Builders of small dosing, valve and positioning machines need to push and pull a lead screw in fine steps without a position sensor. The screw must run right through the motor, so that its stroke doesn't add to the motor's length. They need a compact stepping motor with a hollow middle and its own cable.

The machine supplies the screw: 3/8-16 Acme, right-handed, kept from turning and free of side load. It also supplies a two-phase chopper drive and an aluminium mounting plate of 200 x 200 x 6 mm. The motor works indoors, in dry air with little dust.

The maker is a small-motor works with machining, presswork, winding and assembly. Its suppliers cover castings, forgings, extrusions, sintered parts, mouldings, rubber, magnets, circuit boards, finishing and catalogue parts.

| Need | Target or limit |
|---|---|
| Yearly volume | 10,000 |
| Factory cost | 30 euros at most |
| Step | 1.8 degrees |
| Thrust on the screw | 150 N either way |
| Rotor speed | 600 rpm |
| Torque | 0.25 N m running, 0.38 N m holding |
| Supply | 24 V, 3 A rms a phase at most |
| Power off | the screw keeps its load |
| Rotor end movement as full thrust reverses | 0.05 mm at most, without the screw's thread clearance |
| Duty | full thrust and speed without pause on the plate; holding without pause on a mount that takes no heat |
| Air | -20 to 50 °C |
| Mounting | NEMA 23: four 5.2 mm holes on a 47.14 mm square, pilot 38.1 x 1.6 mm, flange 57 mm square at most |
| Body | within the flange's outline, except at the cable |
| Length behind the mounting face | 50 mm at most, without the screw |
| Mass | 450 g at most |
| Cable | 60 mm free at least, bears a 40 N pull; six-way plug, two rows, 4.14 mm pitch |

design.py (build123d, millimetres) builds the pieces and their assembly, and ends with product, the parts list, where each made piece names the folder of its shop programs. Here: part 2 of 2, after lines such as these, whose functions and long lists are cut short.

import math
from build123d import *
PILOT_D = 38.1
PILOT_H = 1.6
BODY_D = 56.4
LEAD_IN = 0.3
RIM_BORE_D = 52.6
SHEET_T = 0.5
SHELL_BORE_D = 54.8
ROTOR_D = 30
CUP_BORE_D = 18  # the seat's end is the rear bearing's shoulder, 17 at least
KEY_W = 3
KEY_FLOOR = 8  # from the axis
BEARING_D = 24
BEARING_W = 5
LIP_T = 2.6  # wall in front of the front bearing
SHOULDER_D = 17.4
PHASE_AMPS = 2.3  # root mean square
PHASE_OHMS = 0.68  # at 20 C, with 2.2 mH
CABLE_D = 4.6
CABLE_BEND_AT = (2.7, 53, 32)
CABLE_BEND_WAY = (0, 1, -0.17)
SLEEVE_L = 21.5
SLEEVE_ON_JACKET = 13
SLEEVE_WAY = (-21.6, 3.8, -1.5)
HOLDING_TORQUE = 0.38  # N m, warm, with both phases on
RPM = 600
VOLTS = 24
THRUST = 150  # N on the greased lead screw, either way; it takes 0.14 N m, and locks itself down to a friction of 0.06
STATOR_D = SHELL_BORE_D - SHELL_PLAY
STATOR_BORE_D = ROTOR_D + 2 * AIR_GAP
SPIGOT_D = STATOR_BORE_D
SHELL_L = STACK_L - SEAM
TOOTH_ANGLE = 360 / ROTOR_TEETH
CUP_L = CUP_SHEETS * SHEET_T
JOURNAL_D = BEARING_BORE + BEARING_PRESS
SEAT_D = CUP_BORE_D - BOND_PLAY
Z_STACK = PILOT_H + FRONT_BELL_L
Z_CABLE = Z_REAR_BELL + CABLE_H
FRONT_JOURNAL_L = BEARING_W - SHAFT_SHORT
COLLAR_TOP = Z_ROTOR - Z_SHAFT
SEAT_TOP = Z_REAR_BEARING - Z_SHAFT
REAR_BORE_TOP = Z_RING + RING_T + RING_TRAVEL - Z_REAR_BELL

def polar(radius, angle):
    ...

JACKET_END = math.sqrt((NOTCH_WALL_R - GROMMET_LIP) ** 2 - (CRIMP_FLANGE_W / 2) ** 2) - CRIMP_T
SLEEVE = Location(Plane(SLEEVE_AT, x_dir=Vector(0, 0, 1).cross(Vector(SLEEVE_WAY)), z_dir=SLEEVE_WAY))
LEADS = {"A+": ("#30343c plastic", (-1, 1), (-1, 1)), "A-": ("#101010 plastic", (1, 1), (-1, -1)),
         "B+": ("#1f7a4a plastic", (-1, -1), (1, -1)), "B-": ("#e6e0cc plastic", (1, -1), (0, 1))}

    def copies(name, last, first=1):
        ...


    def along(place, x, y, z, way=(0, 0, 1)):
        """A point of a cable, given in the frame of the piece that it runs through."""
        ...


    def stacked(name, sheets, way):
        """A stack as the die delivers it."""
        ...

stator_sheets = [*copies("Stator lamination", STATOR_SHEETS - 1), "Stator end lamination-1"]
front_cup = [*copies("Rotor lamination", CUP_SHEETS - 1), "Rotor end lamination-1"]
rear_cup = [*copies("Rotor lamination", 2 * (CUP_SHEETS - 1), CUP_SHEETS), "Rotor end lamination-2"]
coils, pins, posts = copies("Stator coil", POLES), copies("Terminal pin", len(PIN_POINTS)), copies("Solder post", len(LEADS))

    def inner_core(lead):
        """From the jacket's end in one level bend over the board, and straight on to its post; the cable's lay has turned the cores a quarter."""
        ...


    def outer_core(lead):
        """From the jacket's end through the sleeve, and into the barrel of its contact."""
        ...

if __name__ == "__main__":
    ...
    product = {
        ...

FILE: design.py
        # Supply: an outside two-phase chopper drive on 24 to 40 V, 2.3 A rms a phase (3.3 A at the crest); disabling that drive stops the motor.
        # Phase A: plug, black core, post A-, coils 1, 3, 5 and 7 in series by their pins and the board's top copper, post A+, grey core, plug.
        # Phase B: plug, white core, post B-, coils 2, 4, 6 and 8 in series by the bottom copper, post B+, green core, plug.
        # The cores are 22 AWG (5 A) and the contacts bear 9 A; the drive limits the current. There is no brake, encoder, sensor or fan.
        # Heat, in air of 50 C: the winding lies 1.7 K/W above the case, and the case 5.9 K/W above free air, or 1.9 on an aluminium plate 200 x 200 x 6.
        # Holding in free air takes 10 W in the hot copper: winding 126 C (76 K rise), case 110 C.
        # Full thrust at full speed takes 19 W (copper 9.5, iron 3, nut 6.5): on that plate, without a pause, winding about 100 C and magnet about 115 C.
        # On a mount that takes no heat it runs so for one minute in three, with the drive halving the current at rest.
        # Each core runs unbroken from its solder post to its crimped contact, but is drawn only outside the jacket
        "cables": [
            {"d": CABLE_D, "finish": "#6a7072 plastic", "through": [
                ["housing", [0, JACKET_END, Z_CABLE], [0, 1, 0]], ["housing", [0, BODY_D / 2 + 2, Z_CABLE], [0, 1, 0]],
                ["housing", CABLE_BEND_AT, CABLE_BEND_WAY], along(SLEEVE, 0, 0, 0), along(SLEEVE, 0, 0, SLEEVE_ON_JACKET)]},
            *[inner_core(lead) for lead in LEADS],
            *[outer_core(lead) for lead in LEADS],
        ],
        # The magnet is magnetised in the finished motor.
        "order": [
            stacked("stack", stator_sheets, 1), stacked("front cup", front_cup, 1), stacked("rear cup", rear_cup, -1),
            {"group": "pinned insulator", "steps": [{"put": ["Rear insulator-1"]}, {"put": pins, "from": [0, 0, 1], "travel": 5}]},
            {"group": "board", "steps": [{"put": ["Connection board-1"]}, {"put": posts, "from": [0, 0, 1], "travel": 3}]},
            {"group": "stator", "steps": [
                {"put": ["@stack"]},
                {"put": ["Front insulator-1"], "from": [0, 0, -1], "travel": 12},
                {"put": ["@pinned insulator"], "from": [0, 0, 1], "travel": 12},
                {"put": coils, "in_place": "wound"},
                {"put": ["@board"], "from": [0, 0, 1], "travel": 5}]},
            {"group": "rotor", "steps": [
                {"put": ["Rotor shaft-1"]},
                *[{"put": [piece], "from": [0, 0, 1], "travel": 28} for piece in ("@front cup", "Rotor magnet-1", "@rear cup")],
                {"put": ["Bearing inner ring-2", "Bearing outer ring-2"], "from": [0, 0, 1], "travel": 10},
                {"put": ["Bearing inner ring-1", "Bearing outer ring-1"], "from": [0, 0, -1], "travel": 8},
                {"put": ["Drive nut-1"], "from": [0, 0, -1], "travel": 18}]},
            {"put": ["Front bell-1"]},
            {"put": ["@stator"], "from": [0, 0, 1], "travel": 10},
            {"put": ["Stator shell-1"], "from": [0, 0, 1], "travel": 30},  # down to the front bell's rim
            {"put": ["@rotor"], "from": [0, 0, 1], "travel": 36},
            {"put": ["Pressure ring-1"], "from": [0, 0, 1], "travel": 5},
            {"put": ["Crimp ring-1"], "from": [0, 0, 1], "travel": 10},  # ring and grommet are on the cable before it is soldered to the posts
            {"put": ["Grommet-1"], "from": [0, 1, 0], "travel": 10},
            {"put": ["Rear bell-1"], "from": [0, 0, 1], "travel": 16},
            {"put": copies("Tie screw", 4), "from": [0, 0, -1], "travel": 44},
            {"put": ["Bearing adjuster-1"], "from": [0, 0, 1], "travel": 8},
            {"put": ["Lock nut-1"], "from": [0, 0, 1], "travel": 5},
            {"put": ["Heat-shrink sleeve-1"], "from": list(Vector(SLEEVE_WAY).normalized()), "travel": SLEEVE_L},
            {"put": ["Plug housing-1", *copies("Plug contact", 4)], "from": [-1, 0, 0], "travel": 10},  # the contacts are crimped first and then pushed in
        ],
        "show": [*[{"move": {"rotor": 90 * k}, "seconds": 0.5} for k in range(1, 5)],
                 {"move": {"rotor": 1440}, "seconds": 2, "steady": True}, {"move": {"rotor": 0}, "seconds": 2, "steady": True}],
        # With every size at its limit the rotor stands 0.065 off centre in its gap of 0.08, and 0.026 as a rule: spigot 0.016, seat 0.01, outer ring's fit 0.011,
        # an unloaded bearing's clearance 0.01, its rings' run-out 0.008, the teeth's run-out 0.005, the bore's straightness 0.005.
        # When hot, the spigots close by as much as the seats open and the rotor grows.
        "tolerances": {
            "Front bell": {"datums": [[(RIM_BORE_D + STATOR_D) / 4, 0, Z_STACK], [SPIGOT_D / 2, 0, Z_STACK + LEAD_IN]], "features": [
                {"at": [SPIGOT_D / 2, 0, Z_STACK + LEAD_IN], "size": "h6"},
                {"at": [BEARING_D / 2, 0, LIP_T + BEARING_W / 2], "size": "H6", "position": 0.02, "ra": 0.8},
                {"at": [PILOT_D / 2, 0, PILOT_H / 2], "size": "h8", "position": 0.08}]},
            "Rear bell": {"datums": [[(RIM_BORE_D + STATOR_D) / 4, 0, 0], [SPIGOT_D / 2, 0, -LEAD_IN]], "features": [
                {"at": [SPIGOT_D / 2, 0, -LEAD_IN], "size": "h6"},
                {"at": [BEARING_D / 2, 0, REAR_BORE_TOP / 2], "size": "H6", "position": 0.02, "ra": 0.8}]},  # the outer ring slides under the adjuster
            "Rotor shaft": {"datums": [[(JOURNAL_D + SHOULDER_D) / 4, 0, FRONT_JOURNAL_L], [JOURNAL_D / 2, 0, FRONT_JOURNAL_L / 2]], "features": [
                {"at": [JOURNAL_D / 2, 0, FRONT_JOURNAL_L / 2], "size": "h6", "ra": 0.8},
                {"at": [JOURNAL_D / 2, 0, SEAT_TOP + BEARING_W / 2], "size": "h6", "position": 0.02, "ra": 0.8},
                {"at": [-SEAT_D / 2, 0, COLLAR_TOP + CUP_L], "size": "h7", "position": 0.02},
                *[{"at": [(KEY_FLOOR + SEAT_D / 2) / 2, side * KEY_W / 2, COLLAR_TOP + CUP_L], "place": 0.01} for side in (-1, 1)]]},
            "Stator shell": {"features": [{"at": [SHELL_BORE_D / 2, 0, SHELL_L / 2], "size": "H9"}, {"at": [(SHELL_BORE_D + BODY_D) / 4, 0, SHELL_L], "place": 0.05}]},
            **{name: {"features": [{"at": [STATOR_BORE_D / 2, 0, SHEET_T / 2], "size": "H6", "position": 0.01}, {"at": [STATOR_D / 2, 0, SHEET_T / 2], "size": "js10"}]}
               for name in ("Stator lamination", "Stator end lamination")},
            **{name: {"features": [{"at": [*polar(ROTOR_D / 2, -TOOTH_ANGLE / 4), SHEET_T / 2], "size": "h6", "position": 0.01},  # to the shaft's journals
                                   {"at": [-CUP_BORE_D / 2, 0, SHEET_T / 2], "size": "JS10"}]} for name in ("Rotor lamination", "Rotor end lamination")},
        },
        "spec": {
            "grams": 400,
            "volts": VOLTS, "watts": round(2 * PHASE_OHMS * PHASE_AMPS ** 2, 1), "celsius": [-20, 50], "rpm": RPM,  # watts: standing, cold, with both phases on
            "mates": [["Front bell-1", "NEMA 23"]],
            "loads": [{"on": "Drive nut-1", "newtons": THRUST, "way": [0, 0, 1], "at": [0, 0, LIP_T]}, {"joint": "rotor", "newton_metres": HOLDING_TORQUE}],
        },
    }
